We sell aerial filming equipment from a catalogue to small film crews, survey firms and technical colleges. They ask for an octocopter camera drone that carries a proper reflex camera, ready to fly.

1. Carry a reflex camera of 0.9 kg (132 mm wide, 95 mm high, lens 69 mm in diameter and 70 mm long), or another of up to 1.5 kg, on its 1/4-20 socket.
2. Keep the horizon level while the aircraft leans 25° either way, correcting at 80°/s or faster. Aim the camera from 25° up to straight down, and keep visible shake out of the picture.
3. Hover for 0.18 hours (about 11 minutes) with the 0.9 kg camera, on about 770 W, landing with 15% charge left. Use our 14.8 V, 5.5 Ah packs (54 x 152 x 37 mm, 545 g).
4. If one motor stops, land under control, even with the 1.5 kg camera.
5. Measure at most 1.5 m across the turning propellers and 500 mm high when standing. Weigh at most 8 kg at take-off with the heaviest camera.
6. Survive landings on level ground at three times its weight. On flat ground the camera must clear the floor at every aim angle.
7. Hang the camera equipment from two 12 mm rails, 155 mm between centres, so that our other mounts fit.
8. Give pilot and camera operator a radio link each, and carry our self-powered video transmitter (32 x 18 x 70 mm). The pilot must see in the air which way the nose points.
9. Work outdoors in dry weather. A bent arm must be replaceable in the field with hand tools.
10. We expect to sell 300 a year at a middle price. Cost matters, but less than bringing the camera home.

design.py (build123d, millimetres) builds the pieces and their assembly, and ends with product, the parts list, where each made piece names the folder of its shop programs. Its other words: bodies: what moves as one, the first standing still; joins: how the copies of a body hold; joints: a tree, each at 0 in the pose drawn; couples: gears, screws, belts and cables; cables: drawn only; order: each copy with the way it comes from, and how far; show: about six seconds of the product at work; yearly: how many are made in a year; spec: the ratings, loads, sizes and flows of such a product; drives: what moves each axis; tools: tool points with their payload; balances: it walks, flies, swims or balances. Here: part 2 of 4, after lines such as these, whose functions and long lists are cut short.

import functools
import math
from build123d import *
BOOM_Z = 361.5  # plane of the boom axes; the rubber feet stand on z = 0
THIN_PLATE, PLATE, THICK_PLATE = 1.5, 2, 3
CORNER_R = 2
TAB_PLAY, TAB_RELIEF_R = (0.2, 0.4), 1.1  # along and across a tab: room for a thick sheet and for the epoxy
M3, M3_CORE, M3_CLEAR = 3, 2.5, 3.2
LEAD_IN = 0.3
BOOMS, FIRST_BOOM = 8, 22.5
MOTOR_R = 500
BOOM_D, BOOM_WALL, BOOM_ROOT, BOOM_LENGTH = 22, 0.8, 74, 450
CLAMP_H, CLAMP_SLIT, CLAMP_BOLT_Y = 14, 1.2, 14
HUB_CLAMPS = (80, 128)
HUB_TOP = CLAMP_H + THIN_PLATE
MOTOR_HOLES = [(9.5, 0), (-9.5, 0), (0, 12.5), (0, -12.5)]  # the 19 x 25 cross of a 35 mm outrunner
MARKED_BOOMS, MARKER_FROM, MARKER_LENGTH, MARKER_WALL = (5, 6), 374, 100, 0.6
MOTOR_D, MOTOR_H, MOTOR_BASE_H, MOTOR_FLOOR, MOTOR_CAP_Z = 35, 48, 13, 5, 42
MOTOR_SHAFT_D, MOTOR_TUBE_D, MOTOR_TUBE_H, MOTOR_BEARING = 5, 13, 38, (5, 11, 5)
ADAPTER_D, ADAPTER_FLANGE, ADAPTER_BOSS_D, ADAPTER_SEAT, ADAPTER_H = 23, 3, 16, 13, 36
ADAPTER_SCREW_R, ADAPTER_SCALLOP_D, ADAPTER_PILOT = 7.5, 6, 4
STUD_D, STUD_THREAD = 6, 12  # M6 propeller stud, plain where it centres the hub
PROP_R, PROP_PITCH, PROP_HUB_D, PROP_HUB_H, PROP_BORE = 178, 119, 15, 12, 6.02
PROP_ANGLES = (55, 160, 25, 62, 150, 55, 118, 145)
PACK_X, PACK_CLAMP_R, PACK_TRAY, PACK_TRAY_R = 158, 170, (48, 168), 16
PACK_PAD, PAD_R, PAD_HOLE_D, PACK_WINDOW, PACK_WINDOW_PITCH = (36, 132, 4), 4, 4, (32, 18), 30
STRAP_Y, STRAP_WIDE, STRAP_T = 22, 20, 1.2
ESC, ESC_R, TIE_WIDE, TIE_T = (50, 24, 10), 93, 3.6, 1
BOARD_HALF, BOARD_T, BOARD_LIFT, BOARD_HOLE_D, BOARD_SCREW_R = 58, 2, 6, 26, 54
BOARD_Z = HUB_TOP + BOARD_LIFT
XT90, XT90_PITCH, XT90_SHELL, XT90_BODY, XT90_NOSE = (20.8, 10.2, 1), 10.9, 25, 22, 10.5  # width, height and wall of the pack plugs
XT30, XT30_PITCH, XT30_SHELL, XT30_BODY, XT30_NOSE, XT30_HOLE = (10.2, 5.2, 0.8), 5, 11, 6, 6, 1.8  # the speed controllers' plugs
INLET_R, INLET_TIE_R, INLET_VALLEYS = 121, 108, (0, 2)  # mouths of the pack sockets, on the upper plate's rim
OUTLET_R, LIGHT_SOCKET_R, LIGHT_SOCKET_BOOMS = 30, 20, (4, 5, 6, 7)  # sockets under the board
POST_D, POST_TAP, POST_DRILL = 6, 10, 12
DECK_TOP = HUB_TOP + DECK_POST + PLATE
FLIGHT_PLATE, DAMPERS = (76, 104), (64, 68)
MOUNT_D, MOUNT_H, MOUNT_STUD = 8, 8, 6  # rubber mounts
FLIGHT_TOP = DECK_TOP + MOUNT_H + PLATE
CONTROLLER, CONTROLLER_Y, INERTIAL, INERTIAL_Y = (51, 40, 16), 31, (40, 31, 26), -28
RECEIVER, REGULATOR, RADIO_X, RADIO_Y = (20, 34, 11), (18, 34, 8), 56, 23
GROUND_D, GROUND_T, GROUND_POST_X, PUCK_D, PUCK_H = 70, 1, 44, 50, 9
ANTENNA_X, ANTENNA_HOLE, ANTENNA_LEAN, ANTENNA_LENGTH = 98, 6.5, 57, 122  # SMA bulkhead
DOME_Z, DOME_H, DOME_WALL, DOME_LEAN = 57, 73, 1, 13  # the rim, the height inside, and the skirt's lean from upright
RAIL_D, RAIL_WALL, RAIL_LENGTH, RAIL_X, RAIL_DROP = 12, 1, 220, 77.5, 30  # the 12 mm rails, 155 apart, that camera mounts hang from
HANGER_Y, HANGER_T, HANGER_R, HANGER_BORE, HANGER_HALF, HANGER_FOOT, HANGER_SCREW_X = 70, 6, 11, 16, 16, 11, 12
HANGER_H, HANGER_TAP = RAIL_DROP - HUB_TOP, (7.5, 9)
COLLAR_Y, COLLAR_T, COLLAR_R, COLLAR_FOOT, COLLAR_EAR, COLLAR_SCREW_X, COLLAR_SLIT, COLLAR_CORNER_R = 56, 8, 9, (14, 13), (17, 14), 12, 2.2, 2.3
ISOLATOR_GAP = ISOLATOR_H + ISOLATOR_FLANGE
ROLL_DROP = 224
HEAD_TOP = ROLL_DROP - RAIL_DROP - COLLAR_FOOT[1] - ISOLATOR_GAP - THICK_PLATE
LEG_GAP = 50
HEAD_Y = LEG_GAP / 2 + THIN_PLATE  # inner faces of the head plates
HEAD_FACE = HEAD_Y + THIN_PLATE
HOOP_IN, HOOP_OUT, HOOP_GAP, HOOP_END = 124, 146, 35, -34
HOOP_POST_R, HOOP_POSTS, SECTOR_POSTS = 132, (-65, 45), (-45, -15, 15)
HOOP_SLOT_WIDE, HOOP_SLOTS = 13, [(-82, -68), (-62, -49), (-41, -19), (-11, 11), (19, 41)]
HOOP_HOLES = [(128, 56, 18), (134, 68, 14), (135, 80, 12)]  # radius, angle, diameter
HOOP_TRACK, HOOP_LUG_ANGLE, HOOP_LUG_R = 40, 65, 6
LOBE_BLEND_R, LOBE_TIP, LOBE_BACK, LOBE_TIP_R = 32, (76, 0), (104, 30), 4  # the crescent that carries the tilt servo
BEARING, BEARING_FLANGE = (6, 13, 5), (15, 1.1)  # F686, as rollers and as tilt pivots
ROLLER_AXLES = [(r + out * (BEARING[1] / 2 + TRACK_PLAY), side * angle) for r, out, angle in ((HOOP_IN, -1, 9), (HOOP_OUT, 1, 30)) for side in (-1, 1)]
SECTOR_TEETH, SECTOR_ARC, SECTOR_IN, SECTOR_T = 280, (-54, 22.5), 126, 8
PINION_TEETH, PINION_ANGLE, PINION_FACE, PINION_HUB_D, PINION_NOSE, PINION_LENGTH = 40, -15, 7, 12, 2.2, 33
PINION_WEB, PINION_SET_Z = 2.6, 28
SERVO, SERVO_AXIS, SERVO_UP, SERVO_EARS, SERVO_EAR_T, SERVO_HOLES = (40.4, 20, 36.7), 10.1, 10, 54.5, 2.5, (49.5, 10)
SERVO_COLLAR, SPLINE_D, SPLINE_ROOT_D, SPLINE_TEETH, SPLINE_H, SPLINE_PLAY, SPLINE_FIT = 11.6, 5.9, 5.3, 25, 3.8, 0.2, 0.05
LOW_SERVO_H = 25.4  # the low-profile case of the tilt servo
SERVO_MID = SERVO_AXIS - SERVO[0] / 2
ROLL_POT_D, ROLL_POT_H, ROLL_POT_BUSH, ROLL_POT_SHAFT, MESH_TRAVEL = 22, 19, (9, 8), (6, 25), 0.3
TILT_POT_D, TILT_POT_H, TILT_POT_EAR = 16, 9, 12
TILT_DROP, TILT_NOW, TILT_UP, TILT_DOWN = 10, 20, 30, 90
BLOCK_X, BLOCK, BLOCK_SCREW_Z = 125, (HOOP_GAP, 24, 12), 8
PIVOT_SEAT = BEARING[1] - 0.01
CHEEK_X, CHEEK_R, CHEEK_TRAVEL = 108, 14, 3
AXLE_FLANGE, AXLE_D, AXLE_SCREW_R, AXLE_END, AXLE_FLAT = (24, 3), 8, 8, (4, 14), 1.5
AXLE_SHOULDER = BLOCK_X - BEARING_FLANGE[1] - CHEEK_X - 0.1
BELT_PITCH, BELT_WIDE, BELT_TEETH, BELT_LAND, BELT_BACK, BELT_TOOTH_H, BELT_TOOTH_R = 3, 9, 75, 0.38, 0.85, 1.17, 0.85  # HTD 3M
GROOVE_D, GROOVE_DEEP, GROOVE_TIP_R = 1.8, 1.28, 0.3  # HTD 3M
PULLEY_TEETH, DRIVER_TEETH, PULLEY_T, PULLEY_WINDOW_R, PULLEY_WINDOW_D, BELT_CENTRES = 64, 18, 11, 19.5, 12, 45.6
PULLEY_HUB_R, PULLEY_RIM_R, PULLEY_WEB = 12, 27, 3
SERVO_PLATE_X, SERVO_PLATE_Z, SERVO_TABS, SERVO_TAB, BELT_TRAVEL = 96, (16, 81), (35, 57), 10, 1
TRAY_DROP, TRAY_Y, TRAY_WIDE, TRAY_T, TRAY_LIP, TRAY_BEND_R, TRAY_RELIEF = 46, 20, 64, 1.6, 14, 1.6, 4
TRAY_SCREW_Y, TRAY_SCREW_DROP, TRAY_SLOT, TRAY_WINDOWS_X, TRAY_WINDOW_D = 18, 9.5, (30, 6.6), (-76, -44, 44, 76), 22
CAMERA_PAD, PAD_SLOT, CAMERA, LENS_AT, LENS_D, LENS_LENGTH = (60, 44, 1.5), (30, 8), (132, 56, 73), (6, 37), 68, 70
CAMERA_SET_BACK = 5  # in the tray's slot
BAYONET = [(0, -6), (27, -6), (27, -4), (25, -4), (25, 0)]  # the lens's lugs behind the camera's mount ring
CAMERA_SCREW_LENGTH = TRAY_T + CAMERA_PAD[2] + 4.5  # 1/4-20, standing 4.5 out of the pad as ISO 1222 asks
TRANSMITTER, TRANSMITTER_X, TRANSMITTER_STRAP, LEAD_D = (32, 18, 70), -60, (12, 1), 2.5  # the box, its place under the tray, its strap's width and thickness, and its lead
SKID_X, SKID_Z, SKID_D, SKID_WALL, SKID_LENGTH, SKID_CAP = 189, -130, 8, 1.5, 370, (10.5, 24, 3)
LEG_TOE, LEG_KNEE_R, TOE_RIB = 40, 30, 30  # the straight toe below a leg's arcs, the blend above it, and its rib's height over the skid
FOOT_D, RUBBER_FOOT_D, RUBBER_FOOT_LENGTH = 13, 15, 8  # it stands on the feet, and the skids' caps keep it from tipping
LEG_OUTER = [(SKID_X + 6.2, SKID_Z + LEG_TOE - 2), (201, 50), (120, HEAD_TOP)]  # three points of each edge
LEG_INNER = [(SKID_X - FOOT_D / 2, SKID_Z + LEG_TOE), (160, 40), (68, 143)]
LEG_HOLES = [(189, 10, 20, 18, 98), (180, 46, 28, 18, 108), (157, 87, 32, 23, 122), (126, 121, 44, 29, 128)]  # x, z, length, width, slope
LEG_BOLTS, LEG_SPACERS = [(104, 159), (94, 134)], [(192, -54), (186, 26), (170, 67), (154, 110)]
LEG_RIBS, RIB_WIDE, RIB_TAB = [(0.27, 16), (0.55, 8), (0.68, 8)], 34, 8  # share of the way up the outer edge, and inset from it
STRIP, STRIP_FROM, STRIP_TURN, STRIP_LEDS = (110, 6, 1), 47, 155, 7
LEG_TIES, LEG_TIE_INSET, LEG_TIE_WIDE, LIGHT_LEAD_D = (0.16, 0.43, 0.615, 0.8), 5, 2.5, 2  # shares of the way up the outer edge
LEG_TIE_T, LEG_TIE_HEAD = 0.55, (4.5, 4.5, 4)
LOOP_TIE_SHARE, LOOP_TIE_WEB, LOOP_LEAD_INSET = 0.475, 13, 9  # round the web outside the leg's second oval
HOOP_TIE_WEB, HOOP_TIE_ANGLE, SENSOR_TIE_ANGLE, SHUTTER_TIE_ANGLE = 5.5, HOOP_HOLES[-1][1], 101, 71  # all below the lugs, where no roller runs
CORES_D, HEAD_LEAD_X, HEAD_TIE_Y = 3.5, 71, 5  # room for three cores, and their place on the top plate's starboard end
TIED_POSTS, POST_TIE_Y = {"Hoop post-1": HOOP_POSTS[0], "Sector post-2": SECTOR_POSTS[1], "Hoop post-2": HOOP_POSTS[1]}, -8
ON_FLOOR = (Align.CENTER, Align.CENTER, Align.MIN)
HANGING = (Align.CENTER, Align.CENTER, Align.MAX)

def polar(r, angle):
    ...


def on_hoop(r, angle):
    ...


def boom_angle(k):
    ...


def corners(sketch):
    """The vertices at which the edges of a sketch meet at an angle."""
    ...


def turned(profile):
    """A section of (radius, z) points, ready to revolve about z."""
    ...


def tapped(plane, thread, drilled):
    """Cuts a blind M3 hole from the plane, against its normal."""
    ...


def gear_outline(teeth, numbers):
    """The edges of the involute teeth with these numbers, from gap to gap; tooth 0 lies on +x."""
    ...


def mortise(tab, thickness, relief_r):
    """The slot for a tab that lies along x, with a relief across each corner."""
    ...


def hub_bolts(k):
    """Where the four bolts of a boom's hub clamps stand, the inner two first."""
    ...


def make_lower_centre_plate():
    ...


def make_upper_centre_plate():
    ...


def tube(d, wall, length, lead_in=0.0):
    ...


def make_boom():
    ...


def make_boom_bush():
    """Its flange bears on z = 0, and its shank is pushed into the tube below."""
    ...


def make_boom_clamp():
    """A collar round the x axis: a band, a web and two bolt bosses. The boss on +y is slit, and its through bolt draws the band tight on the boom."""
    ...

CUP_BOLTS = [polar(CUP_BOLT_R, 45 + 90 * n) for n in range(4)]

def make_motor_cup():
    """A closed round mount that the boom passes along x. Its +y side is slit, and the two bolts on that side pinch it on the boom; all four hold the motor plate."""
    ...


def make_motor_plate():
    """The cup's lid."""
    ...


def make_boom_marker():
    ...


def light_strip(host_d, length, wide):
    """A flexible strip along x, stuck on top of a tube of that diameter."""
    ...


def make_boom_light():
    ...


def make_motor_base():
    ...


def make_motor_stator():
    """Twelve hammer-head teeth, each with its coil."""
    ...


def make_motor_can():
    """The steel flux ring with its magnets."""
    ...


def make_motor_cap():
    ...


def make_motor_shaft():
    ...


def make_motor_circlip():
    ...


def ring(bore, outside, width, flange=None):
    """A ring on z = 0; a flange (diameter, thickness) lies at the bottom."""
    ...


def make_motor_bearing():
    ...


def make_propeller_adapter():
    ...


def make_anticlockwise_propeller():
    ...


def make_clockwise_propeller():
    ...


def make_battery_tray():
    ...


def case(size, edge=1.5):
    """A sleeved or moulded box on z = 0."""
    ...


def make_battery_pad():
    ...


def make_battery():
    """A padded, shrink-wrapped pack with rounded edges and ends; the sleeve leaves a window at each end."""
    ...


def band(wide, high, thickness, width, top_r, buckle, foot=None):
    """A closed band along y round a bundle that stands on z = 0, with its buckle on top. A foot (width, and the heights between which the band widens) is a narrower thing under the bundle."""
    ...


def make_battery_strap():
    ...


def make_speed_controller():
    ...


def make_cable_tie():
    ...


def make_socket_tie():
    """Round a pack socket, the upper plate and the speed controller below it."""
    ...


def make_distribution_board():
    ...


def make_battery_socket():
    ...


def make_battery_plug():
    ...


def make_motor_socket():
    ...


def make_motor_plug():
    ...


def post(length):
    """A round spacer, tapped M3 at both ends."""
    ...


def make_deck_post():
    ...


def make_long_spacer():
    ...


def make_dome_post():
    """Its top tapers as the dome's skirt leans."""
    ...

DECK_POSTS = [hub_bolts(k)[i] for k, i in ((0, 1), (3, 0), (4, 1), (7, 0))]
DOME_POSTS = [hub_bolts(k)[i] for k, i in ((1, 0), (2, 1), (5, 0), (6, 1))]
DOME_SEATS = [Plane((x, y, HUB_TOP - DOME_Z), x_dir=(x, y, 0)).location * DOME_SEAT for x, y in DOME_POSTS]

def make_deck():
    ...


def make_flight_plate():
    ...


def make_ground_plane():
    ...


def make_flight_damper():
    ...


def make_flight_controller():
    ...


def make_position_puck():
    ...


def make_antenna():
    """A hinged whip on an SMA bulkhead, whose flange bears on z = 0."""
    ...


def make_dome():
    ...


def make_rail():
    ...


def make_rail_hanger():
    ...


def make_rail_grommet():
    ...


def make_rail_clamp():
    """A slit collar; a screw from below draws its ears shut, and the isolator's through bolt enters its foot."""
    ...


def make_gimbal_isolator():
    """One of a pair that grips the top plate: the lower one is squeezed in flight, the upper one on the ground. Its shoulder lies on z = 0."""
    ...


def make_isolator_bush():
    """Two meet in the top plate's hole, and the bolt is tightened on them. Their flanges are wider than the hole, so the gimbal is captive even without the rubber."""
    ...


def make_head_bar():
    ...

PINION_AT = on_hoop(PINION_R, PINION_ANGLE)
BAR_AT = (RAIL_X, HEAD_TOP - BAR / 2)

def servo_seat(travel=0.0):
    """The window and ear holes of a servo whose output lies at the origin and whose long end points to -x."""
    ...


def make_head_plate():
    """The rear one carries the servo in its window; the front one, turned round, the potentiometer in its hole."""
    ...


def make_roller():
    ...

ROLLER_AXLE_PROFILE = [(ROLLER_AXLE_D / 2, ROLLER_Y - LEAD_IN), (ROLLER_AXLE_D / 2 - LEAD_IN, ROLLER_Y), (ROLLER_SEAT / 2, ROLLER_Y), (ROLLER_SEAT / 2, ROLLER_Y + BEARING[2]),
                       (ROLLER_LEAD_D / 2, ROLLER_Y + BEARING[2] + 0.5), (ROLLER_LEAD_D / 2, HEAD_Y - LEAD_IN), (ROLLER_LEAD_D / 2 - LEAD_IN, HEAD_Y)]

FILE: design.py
def make_roller_axle():
    """It spans the head plates. A bearing is pressed onto each journal, and the hoop's thrust keeps it on the shoulder."""
    with BuildPart() as axle:
        revolve(turned([(0, -HEAD_Y), *[(r, -z) for r, z in ROLLER_AXLE_PROFILE[::-1]], *ROLLER_AXLE_PROFILE, (0, HEAD_Y)]), Axis.Z)
        for side in (-1, 1):
            tapped(Plane((0, 0, side * HEAD_Y), z_dir=(0, 0, side)), POST_TAP, POST_DRILL)
    return axle.part


def servo_case(height):
    """The ears' underside lies on z = 0 and the output on the z axis."""
    with BuildPart() as servo:
        with BuildSketch(Plane.XY.offset(SERVO_UP)):
            with Locations((SERVO_MID, 0)):
                RectangleRounded(*SERVO[:2], 1.2)
        extrude(amount=-height)
        with BuildSketch():
            with Locations((SERVO_MID, 0)):
                RectangleRounded(SERVO_EARS, SERVO[1], 1.6)
                with GridLocations(*SERVO_HOLES, 2, 2):
                    Circle(2, mode=Mode.SUBTRACT)
        extrude(amount=SERVO_EAR_T)
        with BuildSketch():
            Circle(6.5)
            with Locations((-8, 0)):
                Circle(5)
        extrude(amount=SERVO_COLLAR)
        with Locations((0, 0, SERVO_COLLAR)):
            Hole(SPLINE_D / 2 + 0.03, 7)
    return servo.part


def make_roll_servo():
    return servo_case(SERVO[2])


def make_tilt_servo():
    return servo_case(LOW_SERVO_H)


def spline_corners(play=0.0):
    """The serration of a 25-tooth servo spline."""
    return [polar(((SPLINE_D, SPLINE_ROOT_D)[n % 2] + play) / 2, 180 * n / SPLINE_TEETH) for n in range(2 * SPLINE_TEETH)]


def make_servo_output():
    with BuildPart() as output:
        with BuildSketch(Plane.XY.offset(SERVO_COLLAR)):
            Polygon(*spline_corners(), align=None)
        extrude(amount=SPLINE_H)
        with Locations((0, 0, SERVO_COLLAR)):
            Cylinder(SPLINE_D / 2, 6.95, align=HANGING)
        with Locations((0, 0, SERVO_COLLAR + SPLINE_H)):
            Hole(M3 / 2, 7)
    return output.part


def make_roll_pinion():
    """It sits on the servo's spline and is screwed to it; the potentiometer's shaft is locked in its long hub."""
    seat = SPLINE_H - SPLINE_PLAY
    with BuildPart() as pinion:
        Cylinder(PINION_HUB_D / 2, PINION_LENGTH, align=ON_FLOOR)
        chamfer(pinion.edges().filter_by(GeomType.CIRCLE), LEAD_IN)
        with BuildSketch(Plane.XY.offset(PINION_NOSE)):
            make_face(gear_outline(PINION_TEETH, range(PINION_TEETH)))
        extrude(amount=PINION_FACE)
        Hole(M3_CLEAR / 2)
        with BuildSketch():
            Polygon(*spline_corners(SPLINE_FIT), align=None)
        extrude(amount=seat, mode=Mode.SUBTRACT)
        with Locations((0, 0, seat + PINION_WEB)):
            Cylinder(ROLL_POT_SHAFT[0] / 2 + 0.025, PINION_LENGTH, align=ON_FLOOR, mode=Mode.SUBTRACT)
        with Locations(Plane.YZ * Pos(0, PINION_SET_Z)):
            Cylinder(M3 / 2, PINION_HUB_D, align=ON_FLOOR, mode=Mode.SUBTRACT)
    return pinion.part


def make_roll_pot():
    """Three turns; the bush points up from the mounting face."""
    with BuildPart() as pot:
        Cylinder(ROLL_POT_D / 2, ROLL_POT_H, align=HANGING)
        chamfer(pot.edges().sort_by(Axis.Z)[0], 1)
        Cylinder(ROLL_POT_BUSH[0] / 2, ROLL_POT_BUSH[1], align=ON_FLOOR)
        with Locations((0, 0, -6)):
            Cylinder(ROLL_POT_SHAFT[0] / 2 + 0.03, ROLL_POT_H, align=ON_FLOOR, mode=Mode.SUBTRACT)
    return pot.part


def make_roll_pot_shaft():
    r = ROLL_POT_SHAFT[0] / 2
    with BuildPart() as shaft:
        with Locations((0, 0, ROLL_POT_SHAFT[1])):
            Cylinder(r, ROLL_POT_SHAFT[1] + 5.95, align=HANGING)
            with Locations((r, 0)):
                Box(1, 2 * r, 12, align=HANGING, mode=Mode.SUBTRACT)
    return shaft.part


# ---------------------------------------------------------------- hoop and tray

SECTOR_TURN = 90 - PINION_ANGLE  # a tooth of the sector points at the pinion
SECTOR_NUMBERS = range(round((PINION_ANGLE - SECTOR_ARC[1]) * SECTOR_TEETH / 360), round((PINION_ANGLE - SECTOR_ARC[0]) * SECTOR_TEETH / 360))
SECTOR_HOLES = [polar(HOOP_POST_R, PINION_ANGLE - angle) for angle in SECTOR_POSTS]


def make_roll_sector():
    rim = gear_outline(SECTOR_TEETH, SECTOR_NUMBERS)[:-1]
    ends = [rim[0].position_at(0), rim[-1].position_at(1)]
    feet = [end.normalized() * SECTOR_IN for end in ends]
    with BuildPart() as sector:
        with BuildSketch():
            with BuildLine():
                add(rim)
                Line(ends[0], feet[0])
                Line(ends[1], feet[1])
                ThreePointArc(feet[0], (SECTOR_IN, 0), feet[1])
            make_face()
        extrude(amount=SECTOR_T, dir=(0, 0, 1))
        with Locations(SECTOR_HOLES):
            Hole(M3_CLEAR / 2)
    return sector.part


def hoop_lobe():
    """A crescent to port that carries the tilt servo and guards its leads. Its edge leaves the track on a tangent, so the window stays round."""
    start, centre = on_hoop(HOOP_IN, HOOP_TRACK), on_hoop(HOOP_IN - LOBE_BLEND_R, HOOP_TRACK)
    widest = (centre[0] + LOBE_BLEND_R, centre[1])
    with BuildSketch() as lobe:
        with BuildLine():
            RadiusArc(start, widest, LOBE_BLEND_R)
            TangentArc(widest, LOBE_TIP, tangent=(0, -1))
            TangentArc(LOBE_BACK, LOBE_TIP, tangent=(0, -1))
            Polyline(LOBE_BACK, (HOOP_POST_R, LOBE_BACK[1]), on_hoop(HOOP_POST_R, HOOP_LUG_ANGLE), on_hoop(HOOP_POST_R, HOOP_TRACK), start)
        make_face()
        fillet(lobe.vertices().sort_by(Axis.Y)[0], LOBE_TIP_R)
    return lobe.sketch


def make_hoop_plate():
    mid = (HOOP_IN + HOOP_OUT) / 2
    with BuildPart() as plate:
        with BuildSketch() as outline:
            Circle(HOOP_OUT)
            with Locations([on_hoop(HOOP_OUT - 1, side * HOOP_LUG_ANGLE) for side in (-1, 1)]):  # stops against the outer rollers
                Circle(HOOP_LUG_R)
            Circle(HOOP_IN, mode=Mode.SUBTRACT)
            Rectangle(2 * HOOP_IN, -2 * HOOP_END, align=HANGING[1:], mode=Mode.SUBTRACT)
            with Locations((0, HOOP_END)):
                Rectangle(3 * HOOP_OUT, HOOP_OUT, align=HANGING[1:], mode=Mode.SUBTRACT)
            add(hoop_lobe())
            with Locations((LOBE_BACK[0], 0)):  # room for the belt
                Rectangle(HOOP_IN - LOBE_BACK[0], LOBE_BACK[1], align=(Align.MIN, Align.MIN), mode=Mode.SUBTRACT)
            fillet(corners(outline), CORNER_R)
            for first, last in HOOP_SLOTS:
                inset = math.degrees(HOOP_SLOT_WIDE / 2 / mid)
                SlotArc(Edge.make_three_point_arc(*[on_hoop(mid, a) for a in (first + inset, (first + last) / 2, last - inset)]), HOOP_SLOT_WIDE, mode=Mode.SUBTRACT)
            for r, angle, d in HOOP_HOLES:
                with Locations(on_hoop(r, angle)):
                    Circle(d / 2, mode=Mode.SUBTRACT)
            with Locations([Location((SERVO_PLATE_X + THICK_PLATE / 2, z), 90) for z in SERVO_TABS]):
                add(mortise(SERVO_TAB, THICK_PLATE, TAB_RELIEF_R), mode=Mode.SUBTRACT)
            with Locations([on_hoop(HOOP_POST_R, angle) for angle in HOOP_POSTS + SECTOR_POSTS] + BLOCK_SCREWS):
                Circle(M3_CLEAR / 2, mode=Mode.SUBTRACT)
            with Locations(on_hoop(HOOP_OUT - HOOP_TIE_WEB - 1, SENSOR_TIE_ANGLE)):  # for the tie of the tray sensor's lead
                Circle(M3_CLEAR / 2, mode=Mode.SUBTRACT)
        extrude(amount=PLATE)
    return plate.part


BLOCK_SCREWS = [(side * (BLOCK_X + BLOCK[2] / 2), up * BLOCK_SCREW_Z - TILT_DROP) for side in (-1, 1) for up in (-1, 1)]


def make_hoop_tie():
    """Through an opening of a hoop plate, round its edge and the leads that lie on its face."""
    return band(PLATE + LEAD_D, HOOP_TIE_WEB, LEG_TIE_T, LEG_TIE_WIDE, 0, LEG_TIE_HEAD)


def make_post_tie():
    """Aslant round a post, which lies along y, and the lead that crosses over it."""
    top, aslant = POST_D / 2 + CORES_D, (0, 0, 45)
    with BuildPart() as tie:
        with BuildSketch(Plane.XZ) as section:
            Circle(POST_D / 2)
            Rectangle(POST_D, top, align=ON_FLOOR[1:])
            inside = section.sketch_local
            offset(amount=LEG_TIE_T)
            add(inside, mode=Mode.SUBTRACT)
        extrude(amount=POST_D, both=True)
        Box(3 * POST_D, LEG_TIE_WIDE, 3 * POST_D, rotation=aslant, mode=Mode.INTERSECT)
        with Locations((0, 0, top + LEG_TIE_T / 2)):
            Box(*LEG_TIE_HEAD, rotation=aslant, align=ON_FLOOR)
    return tie.part


def make_hoop_post():
    return post(HOOP_GAP)


def make_sector_post():
    return post(HOOP_GAP - SECTOR_T)


def make_pivot_block():
    """Its inner face lies on z = 0; the potentiometer's screws enter the outer one."""
    with BuildPart() as block:
        Box(*BLOCK, align=ON_FLOOR)
        Hole(PIVOT_SEAT / 2)
        chamfer(block.edges().filter_by(GeomType.CIRCLE).sort_by(Axis.Z)[0], LEAD_IN)
        with GridLocations(2 * TILT_POT_EAR, 0, 2, 1):
            Hole(M3 / 2)
        for side in (-1, 1):
            for y in (-BLOCK_SCREW_Z, BLOCK_SCREW_Z):
                tapped(Plane((side * HOOP_GAP / 2, y, BLOCK[2] / 2), z_dir=(side, 0, 0)), 8, 10)
    return block.part


def tabbed(length, gap, tabs, tab, through):
    """A plate, length along x, that fills a gap across y, with tabs through the plates on both sides and reliefs at their roots."""
    with BuildSketch() as outline:
        Rectangle(length, gap)
        with Locations([(x, 0) for x in tabs]):
            Rectangle(tab, gap + 2 * through)
            with GridLocations(tab + 2 * TAB_RELIEF_R, gap, 2, 2):
                Circle(TAB_RELIEF_R, mode=Mode.SUBTRACT)
    return outline.sketch


SERVO_PLATE_MID = sum(SERVO_PLATE_Z) / 2


def make_servo_plate():
    """Its x points down the hoop, like the servo's."""
    with BuildPart() as plate:
        with BuildSketch():
            add(tabbed(SERVO_PLATE_Z[1] - SERVO_PLATE_Z[0], HOOP_GAP, [SERVO_PLATE_MID - z for z in SERVO_TABS], SERVO_TAB, PLATE))
            with Locations((SERVO_PLATE_MID + TILT_DROP - BELT_CENTRES, 0)):
                add(servo_seat(BELT_TRAVEL), mode=Mode.SUBTRACT)
        extrude(amount=THICK_PLATE)
    return plate.part


def pulley_r(teeth):
    return teeth * BELT_PITCH / (2 * math.pi) - BELT_LAND


def groove_r(teeth):
    """Radius of the grooves' centres."""
    return pulley_r(teeth) - GROOVE_DEEP + GROOVE_D / 2


def pulley_rim(teeth):
    with BuildSketch() as rim:
        Circle(pulley_r(teeth))
        with PolarLocations(groove_r(teeth), teeth):
            Circle(GROOVE_D / 2, mode=Mode.SUBTRACT)
        fillet(rim.vertices(), GROOVE_TIP_R)
    return rim.sketch


def make_tilt_pulley():
    with BuildPart() as pulley:
        extrude(pulley_rim(PULLEY_TEETH), PULLEY_T)
        with BuildSketch(Plane.XY.offset(PULLEY_WEB)):
            Circle(PULLEY_RIM_R)
            Circle(PULLEY_HUB_R, mode=Mode.SUBTRACT)
        extrude(amount=PULLEY_T, mode=Mode.SUBTRACT)
        Hole(AXLE_D / 2)
        with PolarLocations(AXLE_SCREW_R, 3):
            Hole(M3 / 2)
        with PolarLocations(PULLEY_WINDOW_R, 6, 30):
            Hole(PULLEY_WINDOW_D / 2)
    return pulley.part


def make_servo_pulley():
    seat = SPLINE_H - SPLINE_PLAY
    with BuildPart() as pulley:
        extrude(pulley_rim(DRIVER_TEETH), BELT_WIDE + 2.4)
        with Locations((0, 0, 0), (0, 0, BELT_WIDE + 1.6)):
            Cylinder(pulley_r(DRIVER_TEETH) + 1.8, 0.8, align=ON_FLOOR)
        Hole(M3_CLEAR / 2)
        with BuildSketch():
            Polygon(*spline_corners(SPLINE_FIT), align=None)
        extrude(amount=seat, mode=Mode.SUBTRACT)
        with Locations((0, 0, seat + PINION_WEB)):
            Cylinder(3.2, BELT_WIDE, align=ON_FLOOR, mode=Mode.SUBTRACT)
    return pulley.part


def make_tilt_belt():
    """Round the tilt pulley at the origin and the servo's pulley on -x."""
    big, small = pulley_r(PULLEY_TEETH), pulley_r(DRIVER_TEETH)
    lean = math.degrees(math.asin((big - small) / BELT_CENTRES))

    def track(grow):
        ends = [(Vector(polar(big + grow, side * (90 + lean))), Vector(polar(small + grow, side * (90 + lean))) - (BELT_CENTRES, 0)) for side in (1, -1)]
        return Wire([Edge.make_three_point_arc(ends[1][0], (big + grow, 0), ends[0][0]), Edge.make_line(*ends[0]),
                     Edge.make_three_point_arc(ends[0][1], (-BELT_CENTRES - small - grow, 0), ends[1][1]), Edge.make_line(*ends[1][::-1])])

    cords, first = track(BELT_LAND), (big + BELT_LAND) * math.radians(90 + lean + TILT_NOW)
    shares = [(first / cords.length + n / BELT_TEETH) % 1 for n in range(BELT_TEETH)]
    teeth = [cords.position_at(s) + cords.tangent_at(s).rotate(Axis.Z, 90) * (BELT_LAND + BELT_TOOTH_H - BELT_TOOTH_R) for s in shares]
    with BuildPart() as belt:
        with BuildSketch():
            add(Face(track(BELT_LAND + BELT_BACK), [track(0)]))
            with Locations(teeth):
                Circle(BELT_TOOTH_R)
        extrude(amount=BELT_WIDE)
    return belt.part


AXLE_JOURNAL = AXLE_SHOULDER + BEARING[2] + 3
AXLE_PROFILE = [(AXLE_FLANGE[0] / 2, -AXLE_FLANGE[1]), (AXLE_FLANGE[0] / 2, 0), (AXLE_D / 2 - 0.025, 0), (AXLE_D / 2 - 0.025, AXLE_SHOULDER - LEAD_IN),
                (AXLE_D / 2 - 0.025 - LEAD_IN, AXLE_SHOULDER), (BEARING[0] / 2, AXLE_SHOULDER), (BEARING[0] / 2, AXLE_JOURNAL - 0.5),
                (BEARING[0] / 2 - 0.5, AXLE_JOURNAL), (AXLE_END[0] / 2 - 0.025, AXLE_JOURNAL), (AXLE_END[0] / 2 - 0.025, AXLE_JOURNAL + AXLE_END[1] - 2.5),
                (AXLE_END[0] / 2 - 0.325, AXLE_JOURNAL + AXLE_END[1] - 2.2)]
AXLE_FLAT_LENGTH = 8


def make_tilt_axle():
    """The flange bears on the cheek at z = 0; the flat at the end turns the potentiometer."""
    tip = AXLE_PROFILE[-1][1]
    with BuildPart() as axle:
        revolve(turned([(0, -AXLE_FLANGE[1]), *AXLE_PROFILE, (0, tip)]), Axis.Z)
        with Locations((AXLE_FLAT - 0.03, 0, tip)):
            Box(AXLE_END[0], AXLE_END[0], AXLE_FLAT_LENGTH, align=(Align.MIN, Align.CENTER, Align.MAX), mode=Mode.SUBTRACT)
        with PolarLocations(AXLE_SCREW_R, 3):
            Hole(M3_CLEAR / 2)
    return axle.part


def make_tilt_pot():
    with BuildPart() as pot:
        with BuildSketch():
            SlotCenterToCenter(2 * TILT_POT_EAR, 8)
            with GridLocations(2 * TILT_POT_EAR, 0, 2, 1):
                Circle(M3_CLEAR / 2, mode=Mode.SUBTRACT)
        extrude(amount=2)
        Cylinder(TILT_POT_D / 2, TILT_POT_H, align=ON_FLOOR)
        Cylinder(4.05, TILT_POT_H - 1.5, align=ON_FLOOR, mode=Mode.SUBTRACT)
    return pot.part


def make_tilt_pot_rotor():
    with BuildPart() as rotor:
        with BuildSketch(Plane.XY.offset(0.5)):
            Circle(4)
            Circle(AXLE_END[0] / 2, mode=Mode.SUBTRACT)
            with Locations((AXLE_FLAT + 0.5, 0)):
                Rectangle(1, AXLE_END[0])
        extrude(amount=TILT_POT_H - 2.05)
    return rotor.part


def make_tray_cheek():
    """Its x points down from the pivot and its y aft; slots let the tray be raised for balance."""
    screw_x, foot = TRAY_DROP + TRAY_SCREW_DROP, TRAY_DROP + TRAY_LIP + 2
    with BuildPart() as cheek:
        with BuildSketch() as outline:
            Circle(CHEEK_R)
            Polygon((0, -CHEEK_R + 2), (TRAY_DROP, TRAY_Y - TRAY_WIDE / 2 + 2), (foot, TRAY_Y - TRAY_WIDE / 2 + 2), (foot, TRAY_Y + TRAY_WIDE / 2 - 2),
                    (TRAY_DROP, TRAY_Y + TRAY_WIDE / 2 - 2), (0, CHEEK_R - 4), align=None)
            fillet(corners(outline), 2 * CORNER_R)
            Circle(AXLE_D / 2, mode=Mode.SUBTRACT)
            with PolarLocations(AXLE_SCREW_R, 3):
                Circle(M3_CLEAR / 2, mode=Mode.SUBTRACT)
            with Locations((screw_x - CHEEK_TRAVEL / 2, TRAY_Y)), GridLocations(0, 2 * TRAY_SCREW_Y, 1, 2):
                SlotCenterToCenter(CHEEK_TRAVEL + 1, M3_CLEAR, mode=Mode.SUBTRACT)
            with Locations((TRAY_DROP - 12, TRAY_Y - 6)):
                Circle(12, mode=Mode.SUBTRACT)
        extrude(amount=THICK_PLATE)
    return cheek.part


def tray_holes():
    with BuildSketch() as holes:
        SlotOverall(*TRAY_SLOT, rotation=90)  # for the 1/4-20 camera screw
        with Locations([(x, 0) for x in TRAY_WINDOWS_X]):
            Circle(TRAY_WINDOW_D / 2)
        with Locations((TRANSMITTER_X, 0)), GridLocations(0, TRANSMITTER[0] + 2.4, 1, 2):  # for the transmitter's strap
            SlotOverall(TRANSMITTER_STRAP[0] + 3, 2.4)
    return holes.sketch


def make_camera_tray():
    """A pan with its four lips bent down; its top is z = 0."""
    outer = TRAY_BEND_R + TRAY_T
    with BuildPart() as tray:
        for plane, span, length in ((Plane.YZ, TRAY_WIDE, 2 * CHEEK_X), (Plane.XZ, 2 * CHEEK_X, TRAY_WIDE)):
            with BuildSketch(plane) as channel:
                Rectangle(span, TRAY_LIP, align=HANGING[1:])
                fillet(channel.vertices().group_by(Axis.Y)[-1], outer)
                with Locations((0, -TRAY_T - TRAY_LIP)):
                    RectangleRounded(span - 2 * TRAY_T, 2 * TRAY_LIP, TRAY_BEND_R, mode=Mode.SUBTRACT)
            extrude(amount=length / 2 - TRAY_RELIEF, both=True)
        extrude(tray_holes(), -TRAY_T, mode=Mode.SUBTRACT)
        with Locations(Plane.YZ * Pos(0, -TRAY_SCREW_DROP)), GridLocations(2 * TRAY_SCREW_Y, 0, 2, 1):
            Hole(M3_CLEAR / 2 + 0.1)
    return tray.part

def make_tray_tie():
    """Through a window of the tray, round its front lip and the sensor's lead under that; the window's centre is the origin."""
    window, front, low = 0.1 - TRAY_WINDOW_D / 2, -TRAY_WIDE / 2, -TRAY_LIP - LEAD_D
    with BuildPart() as tie:
        with BuildSketch(Plane.YZ) as section:
            Polygon((window, 0), (front, 0), (front, low), (front + LEAD_D, low), (window, -TRAY_T), align=None)
            fillet(section.vertices().sort_by_distance((front, 0))[0], TRAY_BEND_R + TRAY_T)
            inside = section.sketch_local
            offset(amount=LEG_TIE_T)
            add(inside, mode=Mode.SUBTRACT)
        extrude(amount=LEG_TIE_WIDE / 2, both=True)
        with Locations((0, (window + front) / 2, LEG_TIE_T / 2)):
            Box(*LEG_TIE_HEAD, align=ON_FLOOR)
    return tie.part


def make_camera_pad():
    with BuildPart() as pad:
        with BuildSketch():
            RectangleRounded(*CAMERA_PAD[:2], PAD_R)
            SlotOverall(*PAD_SLOT, rotation=90, mode=Mode.SUBTRACT)
        extrude(amount=CAMERA_PAD[2])
    return pad.part


def make_camera():
    """A reflex body, its 1/4-20 socket under the lens's axis; the grip is to starboard."""
    wide, deep, high = CAMERA
    with BuildPart() as body:
        with BuildSketch():
            with Locations((0, 4)):
                RectangleRounded(wide, deep, 13)
            with Locations((16 - wide / 2, -16)):
                SlotOverall(54, 32, rotation=90)
        extrude(amount=high)
        fillet(body.edges().group_by(Axis.Z)[-1], 7)
        for z, size, y in ((high - 8, (68, 58), 1), (high + 10, (52, 56), 1), (high + 19, (28, 42), 5)):  # prism
            with BuildSketch(Plane.XY.offset(z)):
                with Locations((LENS_AT[0], y)):
                    RectangleRounded(*size, 8)
        loft()
        with Locations((LENS_AT[0], 14, high + 18)):  # flash shoe
            Box(20, 19, 3.5, align=ON_FLOOR)
        with Locations((-38, 12, high)):  # mode dial
            Cylinder(10, 10)
        with Locations((16 - wide / 2, -29, high)):  # shutter button
            Cylinder(5, 3)
        with Locations(Plane.XZ * Pos(*LENS_AT)):  # lens mount
            Cylinder(LENS_D / 2 + 1, deep / 2 + 2, align=ON_FLOOR)
        mount = Plane.XZ * Pos(*LENS_AT, deep / 2 + 2)
        revolve(mount * turned([*BAYONET, (0, 0)]), mount.z_axis, mode=Mode.SUBTRACT)
        with Locations((LENS_AT[0], deep / 2 + 4, high + 2)):  # eyecup
            Box(32, 12, 20)
        with Locations((14, deep / 2 + 4, 34)):  # screen
            Box(70, 2, 48, mode=Mode.SUBTRACT)
        with Locations((LENS_AT[0], 0)):
            Cylinder(6.35 / 2, 7, align=ON_FLOOR, mode=Mode.SUBTRACT)
    return body.part


def make_lens():
    r, length = LENS_D / 2, LENS_LENGTH
    with BuildPart() as lens:
        revolve(turned([*BAYONET, (r - 2, 0), (r - 2, 10), (r, 12), (r, 38), (r - 1.5, 39), (r - 1.5, 46), (r + 0.5, 47), (r + 0.5, length - 8), (r - 2, length - 7),
                        (r - 2, length), (r - 4, length), (r - 7, length - 7), (0, length - 4)]), Axis.Z)
    return lens.part


def make_camera_screw():
    with BuildPart() as screw:
        Cylinder(9, 5, align=ON_FLOOR)
        chamfer(screw.edges().sort_by(Axis.Z)[-1], 0.8)
        Cylinder(6.35 / 2, CAMERA_SCREW_LENGTH, align=HANGING)
        with Locations((0, 0, 5)):
            Box(20, 1.8, 3, mode=Mode.SUBTRACT)
    return screw.part


def make_transmitter_strap():
    """Round the transmitter and the tray above it; it opens from below."""
    wide, thick = TRANSMITTER_STRAP
    return band(TRANSMITTER[0], TRAY_T + TRANSMITTER[1], thick, wide, 2, (20, wide, 1.5))


def make_transmitter():
    """Its lead enters the end at the origin."""
    wide, deep, high = TRANSMITTER
    with BuildPart() as box:
        with BuildSketch(Plane.XZ) as face:
            Rectangle(wide, high, align=HANGING[1:])
            fillet(face.vertices().group_by(Axis.Y)[-1], 9)
            fillet(face.vertices().group_by(Axis.Y)[0], 4)
        extrude(amount=deep / 2, both=True)
        fillet(box.edges().filter_by(Plane.XZ), 2.5)
        with Locations((0, -deep / 2, -0.68 * high)):  # display
            Box(wide - 10, 1.6, 0.45 * high, mode=Mode.SUBTRACT)
    return box.part


# ---------------------------------------------------------------- legs

def on_leg_edge(share, out=0.0):
    """A place beside the leg's outer edge, its x pointing outward."""
    edge = Edge.make_three_point_arc(*LEG_OUTER)
    way = (edge.position_at(share) - edge.arc_center).normalized()
    return Plane(edge.position_at(share) + way * out, x_dir=way).location


RIB_PLACES = [on_leg_edge(share, -inset) * Rot(0, 0, 90) for share, inset in LEG_RIBS] + [Pos(SKID_X, SKID_Z + TOE_RIB) * Rot(0, 0, 90)]


def make_leg_plate():
    with BuildPart() as plate:
        with BuildSketch() as outline:
            with BuildLine():
                ThreePointArc(*LEG_OUTER)
                Polyline(LEG_OUTER[2], (LEG_INNER[2][0], HEAD_TOP), LEG_INNER[2])
                ThreePointArc(*LEG_INNER[::-1])
                Line(LEG_INNER[0], (SKID_X - FOOT_D / 2, SKID_Z))
                ThreePointArc((SKID_X - FOOT_D / 2, SKID_Z), (SKID_X, SKID_Z - FOOT_D / 2), (SKID_X + FOOT_D / 2, SKID_Z))
                Line((SKID_X + FOOT_D / 2, SKID_Z), LEG_OUTER[0])
            make_face()
            fillet([v for v in corners(outline) if v.Y > 0], 2 * CORNER_R)
            fillet([v for v in corners(outline) if v.Y < 0 and v.X > SKID_X], LEG_KNEE_R)
            for x, z, length, width, slope in LEG_HOLES:
                with Locations((x, z)):
                    SlotOverall(length, width, rotation=slope, mode=Mode.SUBTRACT)
            with Locations((SKID_X, SKID_Z)):
                Circle(SKID_D / 2 + 0.05, mode=Mode.SUBTRACT)
            with Locations(BAR_AT, *LEG_BOLTS, *LEG_SPACERS, *[on_leg_edge(share, -LEG_TIE_INSET) for share in LEG_TIES]):
                Circle(M3_CLEAR / 2, mode=Mode.SUBTRACT)
            with Locations(RIB_PLACES):
                add(mortise(RIB_TAB, PLATE, THIN_PLATE / 2), mode=Mode.SUBTRACT)
        extrude(amount=THIN_PLATE, dir=(0, 0, 1))
    return plate.part


def make_leg_rib():
    """A web that lies along the leg and keeps its two plates from racking."""
    with BuildPart() as rib:
        extrude(tabbed(RIB_WIDE, LEG_GAP, [0], RIB_TAB, THIN_PLATE), PLATE)
    return rib.part


def make_leg_tie():
    """Through a hole of the leg plate, round its edge and the light's lead."""
    return band(THIN_PLATE, LEG_TIE_INSET - 1 + LIGHT_LEAD_D, LEG_TIE_T, LEG_TIE_WIDE, 0, LEG_TIE_HEAD)


def make_loop_tie():
    """Through an oval of the leg plate, round the gimbal's leads on its face and the light's lead on its edge."""
    return band(THIN_PLATE + LEAD_D, LOOP_TIE_WEB + LIGHT_LEAD_D, LEG_TIE_T, LEG_TIE_WIDE, 0, LEG_TIE_HEAD)


def make_skid():
    return tube(SKID_D, SKID_WALL, SKID_LENGTH, LEAD_IN)


FOOT_LENGTH = LEG_GAP - 0.1


def make_foot_sleeve():
    """Fills the foot and is bonded to one leg plate; its set screw keeps the skid from sliding and turning."""
    with BuildPart() as sleeve:
        Cylinder(FOOT_D / 2, FOOT_LENGTH)
        chamfer(sleeve.edges().filter_by(GeomType.CIRCLE), LEAD_IN)
        Hole(SKID_D / 2 + 0.05)
        with Locations(Plane.YZ):
            Cylinder(M3 / 2, FOOT_D, align=ON_FLOOR, mode=Mode.SUBTRACT)
    return sleeve.part


def make_rubber_foot():
    """A ring that is pushed along the skid to the leg's toe."""
    with BuildPart() as foot:
        add(ring(SKID_D - 0.3, RUBBER_FOOT_D, RUBBER_FOOT_LENGTH))
        fillet(foot.edges().filter_by(GeomType.CIRCLE).group_by(SortBy.RADIUS)[-1], 1.5)
    return foot.part


def make_skid_cap():
    """A slim sleeve with a rounded closed end."""
    d, length, floor = SKID_CAP
    bore = SKID_D / 2 - 0.15
    with BuildPart() as cap:
        revolve(turned([(0, 0), (bore, 0), (bore, floor - length), (d / 2, floor - length), (d / 2, floor), (0, floor)]), Axis.Z)
        fillet(cap.edges().filter_by(GeomType.CIRCLE).sort_by(Axis.Z)[-1], floor)
    return cap.part


def make_skid_light():
    return light_strip(SKID_D, *STRIP[:2])


# ---------------------------------------------------------------- standard parts

@functools.cache
def screw(length, head="button"):
    """M3 to ISO 7380 (button), ISO 4762 (cap) or ISO 4026 (set)."""
    top = {"button": [(2.85, 0), (2.85, 0.5), (1.3, 1.65)], "cap": [(2.75, 0), (2.75, 3)], "set": []}[head]
    high = top[-1][1] if top else 0
    with BuildPart() as piece:
        revolve(turned([(0, -length), (M3 / 2, -length), (M3 / 2, 0), *top, (0, high)]), Axis.Z)
        with BuildSketch(Plane.XY.offset(high)):
            RegularPolygon({"button": 1, "cap": 1.25, "set": 0.75}[head], 6, major_radius=False)
        extrude(amount=-1.1 if head == "button" else -1.6, mode=Mode.SUBTRACT)
    return piece.part


def nut(d, flats, high, collar=0.0):
    with BuildPart() as piece:
        with BuildSketch():
            RegularPolygon(flats / 2, 6, major_radius=False)
        extrude(amount=high)
        if collar:
            with Locations((0, 0, high)):
                Cylinder(0.44 * flats, collar, align=ON_FLOOR)
        Hole(d / 2)
    return piece.part


# ---------------------------------------------------------------- where the pieces stand

SIDES = (-1, 1)
FLIP = Rot(180, 0, 0)
HUB = Pos(0, 0, BOOM_Z)
ARMS = [HUB * Rot(0, 0, boom_angle(k)) for k in range(BOOMS)]
VALLEYS = [HUB * Rot(0, 0, boom_angle(k + 0.5)) for k in range(BOOMS)]
MOTORS = [arm * Pos(MOTOR_R, 0, HUB_TOP) for arm in ARMS]
ROTORS = [motor * Rot(0, 0, angle - boom_angle(k)) for k, (motor, angle) in enumerate(zip(MOTORS, PROP_ANGLES))]
PROP_SEAT = MOTOR_H + ADAPTER_SEAT
INLETS = [VALLEYS[k] * Pos(INLET_R, 0, HUB_TOP + XT90[1] / 2) * turn for k, turn in zip(INLET_VALLEYS, (FLIP, Location()))]  # minus lies aft on both
OUTLETS = [valley * Pos(OUTLET_R, 0, BOARD_Z - XT30_BODY) * Rot(0, -90, 0) for valley in VALLEYS]
PACKS = [HUB * Rot(0, 0, turn) * Pos(PACK_X, 0, CLAMP_H) for turn in (0, 180)]
GIMBAL = HUB * Pos(0, 0, -ROLL_DROP)
LEGS = [GIMBAL * Rot(0, 0, turn) for turn in (0, 180)]
TILT = GIMBAL * Pos(0, 0, -TILT_DROP)
CRADLE = TILT * Rot(TILT_NOW, 0, 0)
TRAY = CRADLE * Pos(0, TRAY_Y, -TRAY_DROP)
CAMERA_BASE = TRAY * Pos(-LENS_AT[0], CAMERA_SET_BACK, CAMERA_PAD[2])


def facing(frame, origin, z_dir, x_dir=None):
    """A place in a frame, by its origin and the way that its z points."""
    return frame * Plane(origin, x_dir=x_dir or ((0, 0, -1) if z_dir[0] else (1, 0, 0)), z_dir=z_dir).location


def upright(frame, y):
    """For a plate drawn in x and z, whose rear face lies at y."""
    return frame * Location((0, y, 0), (90, 0, 0))


def across(frame, spots, y):
    """For screws along y, whose heads bear at -y and at +y."""
    return [facing(frame, (x, side * y, z), (0, side, 0)) for side in SIDES for x, z in spots]


CLAMPED_BOOMS = [(k, r) for k in range(BOOMS) for r in HUB_CLAMPS] + [(k, PACK_CLAMP_R) for k in (0, 3, 4, 7)]
CLAMPS = [ARMS[k] * Pos(r, 0, 0) * (Location() if k % 2 else FLIP) for k, r in CLAMPED_BOOMS]  # each slit lies under a lock nut, not under a post
HUB_BOLTS = [spot for k in range(BOOMS) for spot in hub_bolts(k) if spot not in DECK_POSTS + DOME_POSTS]
TRAY_BOLTS = [ARMS[k] * Pos(r, side * CLAMP_BOLT_Y, 0) for k, r in CLAMPED_BOOMS if r == PACK_CLAMP_R for side in SIDES]
CUPS = [arm * Pos(MOTOR_R, 0, 0) for arm in ARMS]
BOARD_SCREWS = [HUB * Pos(*polar(BOARD_SCREW_R, boom_angle(k))) for k in range(0, BOOMS, 2)]
FLIGHT_DAMPERS = [HUB * Pos(x * DAMPERS[0] / 2, y * DAMPERS[1] / 2, DECK_TOP) for x in SIDES for y in SIDES]
GROUND_POSTS = [HUB * Pos(side * GROUND_POST_X, 0, DECK_TOP) for side in SIDES]
HANGERS = [upright(HUB * Pos(x * RAIL_X, y * HANGER_Y, -RAIL_DROP), HANGER_T / 2) for x in SIDES for y in SIDES]
MOUNTS = [leg * Pos(RAIL_X, y * COLLAR_Y, HEAD_TOP + THICK_PLATE / 2) for leg in LEGS for y in SIDES]
ISOLATORS = [mount * turn * Pos(0, 0, THICK_PLATE / 2) for turn in (Location(), FLIP) for mount in MOUNTS]  # the upper four first
COLLARS = [isolator * Pos(0, 0, ISOLATOR_GAP + COLLAR_FOOT[1]) for isolator in ISOLATORS[:4]]
AXLE_SPOTS = [on_hoop(*axle) for axle in ROLLER_AXLES]
SECTOR_SPOTS = [on_hoop(HOOP_POST_R, angle) for angle in SECTOR_POSTS]
POST_SPOTS = [on_hoop(HOOP_POST_R, angle) for angle in HOOP_POSTS]
HOOP_FACE = HOOP_GAP / 2 + PLATE
ROLL_SERVO = facing(GIMBAL, (PINION_AT[0], HEAD_FACE + SERVO_EAR_T, PINION_AT[1]), (0, -1, 0), (-1, 0, 0))
PINION = ROLL_SERVO * Pos(0, 0, SERVO_COLLAR + SPLINE_PLAY) * Rot(0, 0, SECTOR_TURN + 180 + 180 / PINION_TEETH)
ROLL_POT = facing(GIMBAL, (PINION_AT[0], -HEAD_FACE, PINION_AT[1]), (0, 1, 0), tuple(PINION.x_axis.direction))
TILT_SERVO = facing(TILT, (SERVO_PLATE_X + THICK_PLATE, 0, BELT_CENTRES), (1, 0, 0))
SERVO_PULLEY = TILT_SERVO * Pos(0, 0, SERVO_COLLAR + SPLINE_PLAY) * Rot(0, 0, (180 + TILT_NOW * PULLEY_TEETH) / DRIVER_TEETH)
ON_SPLINE = Pos(0, 0, -SERVO_COLLAR - SPLINE_PLAY)
EAR_HOLES = [Pos(SERVO_MID + x * SERVO_HOLES[0] / 2, y * SERVO_HOLES[1] / 2) for x in SIDES for y in SIDES]
BLOCKS = [facing(TILT, (side * BLOCK_X, 0, 0), (side, 0, 0), (0, 1, 0)) for side in SIDES]
AXLES = [facing(CRADLE, (side * CHEEK_X, 0, 0), (side, 0, 0)) for side in SIDES]
AXLE_SCREWS = [[axle * Pos(*polar(AXLE_SCREW_R, turn)) for turn in (0, 120, 240)] for axle in AXLES]
TRAY_SCREWS = [facing(TRAY, (side * CHEEK_X, y * TRAY_SCREW_Y, -TRAY_SCREW_DROP), (side, 0, 0)) for side in SIDES for y in SIDES]
TIED_PLATES = [upright(leg, HEAD_Y - THIN_PLATE / 2) for leg in LEGS]
# In a loop tie or hoop tie the leads run upward along y, on the plate's +x side
LOOP_TIES = [plate * on_leg_edge(LOOP_TIE_SHARE, -LOOP_TIE_WEB) * Rot(0, 90, 0) * Pos(LEAD_D / 2, 0, 0) for plate in TIED_PLATES]
HOOP_TIES = [leg * Rot(0, angle, 0) * Pos(0, y + (PLATE + LEAD_D) / 2, r) * Rot(0, 0, 90) for leg, angle, y, r in (
    *[(leg, HOOP_TIE_ANGLE, HOOP_GAP / 2, HOOP_OUT - HOOP_TIE_WEB) for leg in LEGS],  # the roll loops end at the first two, and the tilt loops begin at the others
    (LEGS[0], SENSOR_TIE_ANGLE, -HOOP_FACE, HOOP_OUT - HOOP_TIE_WEB), (LEGS[1], SHUTTER_TIE_ANGLE, -HOOP_FACE, HOOP_IN))]
TRAY_TIE = TRAY * Pos(TRAY_WINDOWS_X[-1], 0, 0)
POST_TIES = [GIMBAL * Rot(0, angle, 0) * Pos(0, POST_TIE_Y, HOOP_POST_R) for angle in TIED_POSTS.values()]
FEET = [leg * Pos(SKID_X, 0, SKID_Z) for leg in LEGS]
SKID_LIGHTS = [[foot * Rot(0, 90 + STRIP_TURN, 0) * Rot(0, 0, side * 90) * Pos(STRIP_FROM, 0, 0) for side in SIDES] for foot in FEET]
TRANSMITTER_AT = facing(TRAY, (TRANSMITTER_X + TRANSMITTER[2] / 2, 0, -TRAY_T - TRANSMITTER[1] / 2), (1, 0, 0), (0, 1, 0))  # its display faces down

if __name__ == "__main__":
    boom, clamp, cup, motor_plate, adapter = make_boom(), make_boom_clamp(), make_motor_cup(), make_motor_plate(), make_propeller_adapter()
    base, stator, can, cap, shaft = make_motor_base(), make_motor_stator(), make_motor_can(), make_motor_cap(), make_motor_shaft()
    bearing, circlip, clockwise, anticlockwise = make_motor_bearing(), make_motor_circlip(), make_clockwise_propeller(), make_anticlockwise_propeller()
    lock_nut, prop_nut, prop_washer, board_spacer = nut(M3, 5.5, 2.4, 1.6), nut(STUD_D, 10, 5.2, 1.8), ring(6.4, 12, 1.6), ring(M3_CLEAR, POST_D, BOARD_LIFT)
    marker, boom_light, skid_light, esc, tie = make_boom_marker(), make_boom_light(), make_skid_light(), make_speed_controller(), make_cable_tie()
    battery_tray, battery_pad, battery, strap = make_battery_tray(), make_battery_pad(), make_battery(), make_battery_strap()
    socket, plug, receiver, regulator, damper = make_battery_socket(), make_battery_plug(), case(RECEIVER), case(REGULATOR), make_flight_damper()
    motor_socket, motor_plug, socket_tie, isolator, isolator_bush = make_motor_socket(), make_motor_plug(), make_socket_tie(), make_gimbal_isolator(), make_isolator_bush()
    deck_post, dome_post, long_spacer, sector_post = make_deck_post(), make_dome_post(), make_long_spacer(), make_sector_post()
    rail, hanger, rail_grommet, collar, bar = make_rail(), make_rail_hanger(), make_rail_grommet(), make_rail_clamp(), make_head_bar()
    head_plate, hoop_plate, roller, roller_axle, hoop_post = make_head_plate(), make_hoop_plate(), make_roller(), make_roller_axle(), make_hoop_post()
    output, block, axle, cheek = make_servo_output(), make_pivot_block(), make_tilt_axle(), make_tray_cheek()
    outer_ring, inner_ring = ring(8.3, *BEARING[1:], BEARING_FLANGE), ring(BEARING[0], 8.2, BEARING[2])
    leg_plate, rib, skid, foot_sleeve, skid_cap = make_leg_plate(), make_leg_rib(), make_skid(), make_foot_sleeve(), make_skid_cap()
    leg_tie, bush, plain_nut, rubber_foot = make_leg_tie(), make_boom_bush(), nut(M3, 5.5, 2.4), make_rubber_foot()
    loop_tie, hoop_tie, post_tie = make_loop_tie(), make_hoop_tie(), make_post_tie()

    assembly = Compound(children=[
        HUB * Pos(0, 0, -HUB_TOP) * make_lower_centre_plate(),  # Lower centre plate-1
        HUB * Pos(0, 0, CLAMP_H) * make_upper_centre_plate(),  # Upper centre plate-1
        *[arm * Pos(BOOM_ROOT, 0, 0) * boom for arm in ARMS],  # Boom
        *[facing(arm, (x, 0, 0), (way, 0, 0)) * bush for arm in ARMS for x, way in ((BOOM_ROOT, -1), (BOOM_ROOT + BOOM_LENGTH, 1))],  # Boom bush
        *[place * clamp for place in CLAMPS],  # Boom clamp
        *[HUB * Pos(x, y, -HUB_TOP) * FLIP * screw(40, "cap") for x, y in HUB_BOLTS],  # Hub bolt
        *[HUB * Pos(x, y, HUB_TOP) * lock_nut for x, y in HUB_BOLTS],  # Hub nut
        *[HUB * Pos(x, y, -HUB_TOP) * FLIP * screw(40, "cap") for x, y in DECK_POSTS + DOME_POSTS],  # Post bolt, thread lock
        *[place * cup for place in CUPS],  # Motor cup
        *[place * Pos(x, y, HUB_TOP) * screw(35) for place in CUPS for x, y in CUP_BOLTS],  # Cup bolt
        *[place * Pos(x, y, -CLAMP_H) * FLIP * lock_nut for place in CUPS for x, y in CUP_BOLTS],  # Cup nut
        *[place * Pos(0, 0, CLAMP_H + PLATE) * screw(35) for place in TRAY_BOLTS],  # Battery tray bolt
        *[place * Pos(0, 0, -CLAMP_H) * FLIP * lock_nut for place in TRAY_BOLTS],  # Clamp nut
        *[ARMS[k] * Pos(MARKER_FROM, 0, 0) * marker for k in MARKED_BOOMS],  # Boom marker
        *[ARMS[k] * Pos(MARKER_FROM + 5, 0, 0) * FLIP * boom_light for k in MARKED_BOOMS],  # Boom light
        *[motor * Pos(0, 0, -THIN_PLATE) * motor_plate for motor in MOTORS],  # Motor plate
        *[motor * Pos(x, y, -THIN_PLATE) * FLIP * screw(6) for motor in MOTORS for x, y in MOTOR_HOLES],  # Motor screw, thread lock
        *[motor * base for motor in MOTORS],  # Motor base
        *[motor * stator for motor in MOTORS],  # Motor stator
        *[motor * Pos(0, 0, z) * bearing for motor in MOTORS for z in (2, MOTOR_TUBE_H - MOTOR_BEARING[2])],  # Motor bearing
        *[rotor * can for rotor in ROTORS],  # Motor rotor
        *[rotor * cap for rotor in ROTORS],  # Motor cap
        *[rotor * shaft for rotor in ROTORS],  # Motor shaft
        *[rotor * circlip for rotor in ROTORS],  # Motor circlip
        *[rotor * Pos(0, 0, MOTOR_H) * adapter for rotor in ROTORS],  # Propeller adapter
        *[rotor * Pos(*polar(ADAPTER_SCREW_R, turn), MOTOR_H + ADAPTER_FLANGE) * screw(8, "cap") for rotor in ROTORS for turn in (0, 120, 240)],  # Adapter screw, thread lock
        *[rotor * Pos(0, 0, PROP_SEAT + PROP_HUB_H / 2) * clockwise for rotor in ROTORS[0::2]],  # Clockwise propeller
        *[rotor * Pos(0, 0, PROP_SEAT + PROP_HUB_H / 2) * anticlockwise for rotor in ROTORS[1::2]],  # Anticlockwise propeller
        *[rotor * Pos(0, 0, PROP_SEAT + PROP_HUB_H) * prop_washer for rotor in ROTORS],  # Propeller washer
        *[rotor * Pos(0, 0, PROP_SEAT + PROP_HUB_H + 1.6) * prop_nut for rotor in ROTORS],  # Propeller nut

        *[pack * battery_tray for pack in PACKS],  # Battery tray
        *[pack * Pos(0, 0, PLATE) * battery_pad for pack in PACKS],  # Battery pad
        *[pack * Pos(0, 0, PLATE + PACK_PAD[2]) * battery for pack in PACKS],  # Battery
        *[pack * Pos(0, side * STRAP_Y, 0) * strap for pack in PACKS for side in SIDES],  # Battery strap
        *[valley * Pos(ESC_R, 0, CLAMP_H - ESC[2]) * esc for valley in VALLEYS],  # Speed controller
        *[valley * Pos(ESC_R, 0, HUB_TOP) * Rot(180, 0, 90) * tie for valley in VALLEYS],  # Cable tie
        HUB * Pos(0, 0, BOARD_Z) * make_distribution_board(),  # Distribution board-1
        *[place * Pos(0, 0, HUB_TOP) * board_spacer for place in BOARD_SCREWS],  # Board spacer
        *[place * Pos(0, 0, CLAMP_H) * FLIP * screw(16) for place in BOARD_SCREWS],  # Board screw
        *[place * Pos(0, 0, BOARD_Z + BOARD_T) * lock_nut for place in BOARD_SCREWS],  # Board nut
        *[outlet * motor_socket for outlet in OUTLETS],  # Motor socket
        *[outlet * motor_plug for outlet in OUTLETS],  # Motor plug
        *[inlet * socket for inlet in INLETS],  # Battery socket
        *[VALLEYS[k] * Pos(INLET_TIE_R, 0, HUB_TOP + XT90[1]) * Rot(180, 0, 90) * socket_tie for k in INLET_VALLEYS],  # Socket tie
        *[inlet * plug for inlet in INLETS],  # Battery plug
        *[HUB * Pos(x, y, HUB_TOP) * deck_post for x, y in DECK_POSTS],  # Deck post
        HUB * Pos(0, 0, DECK_TOP - PLATE) * make_deck(),  # Deck-1
        *[HUB * Pos(x, y, DECK_TOP) * screw(8) for x, y in DECK_POSTS],  # Deck screw, thread lock
        *[place * damper for place in FLIGHT_DAMPERS],  # Flight damper
        *[place * end * plain_nut for end in (Pos(0, 0, -PLATE) * FLIP, Pos(0, 0, MOUNT_H + PLATE)) for place in FLIGHT_DAMPERS],  # Damper nut, thread lock
        HUB * Pos(0, 0, FLIGHT_TOP - PLATE) * make_flight_plate(),  # Flight plate-1
        HUB * Pos(0, CONTROLLER_Y, FLIGHT_TOP) * make_flight_controller(),  # Flight controller-1
        HUB * Pos(0, INERTIAL_Y, FLIGHT_TOP) * case(INERTIAL),  # Inertial unit-1
        *[HUB * Pos(side * RADIO_X, RADIO_Y, DECK_TOP) * receiver for side in SIDES],  # Receiver
        HUB * Pos(RADIO_X, -RADIO_Y, DECK_TOP) * regulator,  # Flight regulator-1
        HUB * Pos(-RADIO_X, -RADIO_Y, DECK_TOP) * regulator,  # Servo regulator-1
        HUB * Pos(ANTENNA_X, 0, DECK_TOP) * make_antenna(),  # Antenna-1
        HUB * Pos(ANTENNA_X, 0, DECK_TOP - PLATE) * FLIP * nut(6.35, 8, 2),  # Antenna nut, thread lock-1
        *[place * long_spacer for place in GROUND_POSTS],  # Long spacer
        *[place * screw(8) for post_at in GROUND_POSTS for place in (post_at * Pos(0, 0, -PLATE) * FLIP, post_at * Pos(0, 0, LEG_GAP + GROUND_T))],  # Mast screw, thread lock
        HUB * Pos(0, 0, DECK_TOP + LEG_GAP) * make_ground_plane(),  # Ground plane-1
        HUB * Pos(0, 0, DECK_TOP + LEG_GAP + GROUND_T) * make_position_puck(),  # Position receiver-1
        *[facing(HUB, (x, y, HUB_TOP), (0, 0, 1), (x, y, 0)) * dome_post for x, y in DOME_POSTS],  # Dome post
        HUB * Pos(0, 0, DOME_Z) * make_dome(),  # Dome-1
        *[HUB * Pos(0, 0, DOME_Z) * seat * Pos(0, 0, DOME_WALL) * screw(8) for seat in DOME_SEATS],  # Dome screw, nylon patch

        *[place * hanger for place in HANGERS],  # Rail hanger
        *[place * rail_grommet for place in HANGERS],  # Rail grommet
        *[facing(place, (side * HANGER_SCREW_X, HANGER_H + THIN_PLATE, HANGER_T / 2), (0, 1, 0)) * screw(8) for place in HANGERS for side in SIDES],  # Hanger screw, thread lock
        *[HUB * Pos(side * RAIL_X, -RAIL_LENGTH / 2, -RAIL_DROP) * Rot(0, 0, 90) * rail for side in SIDES],  # Rail
        *[upright(place, COLLAR_T / 2) * collar for place in COLLARS],  # Rail clamp
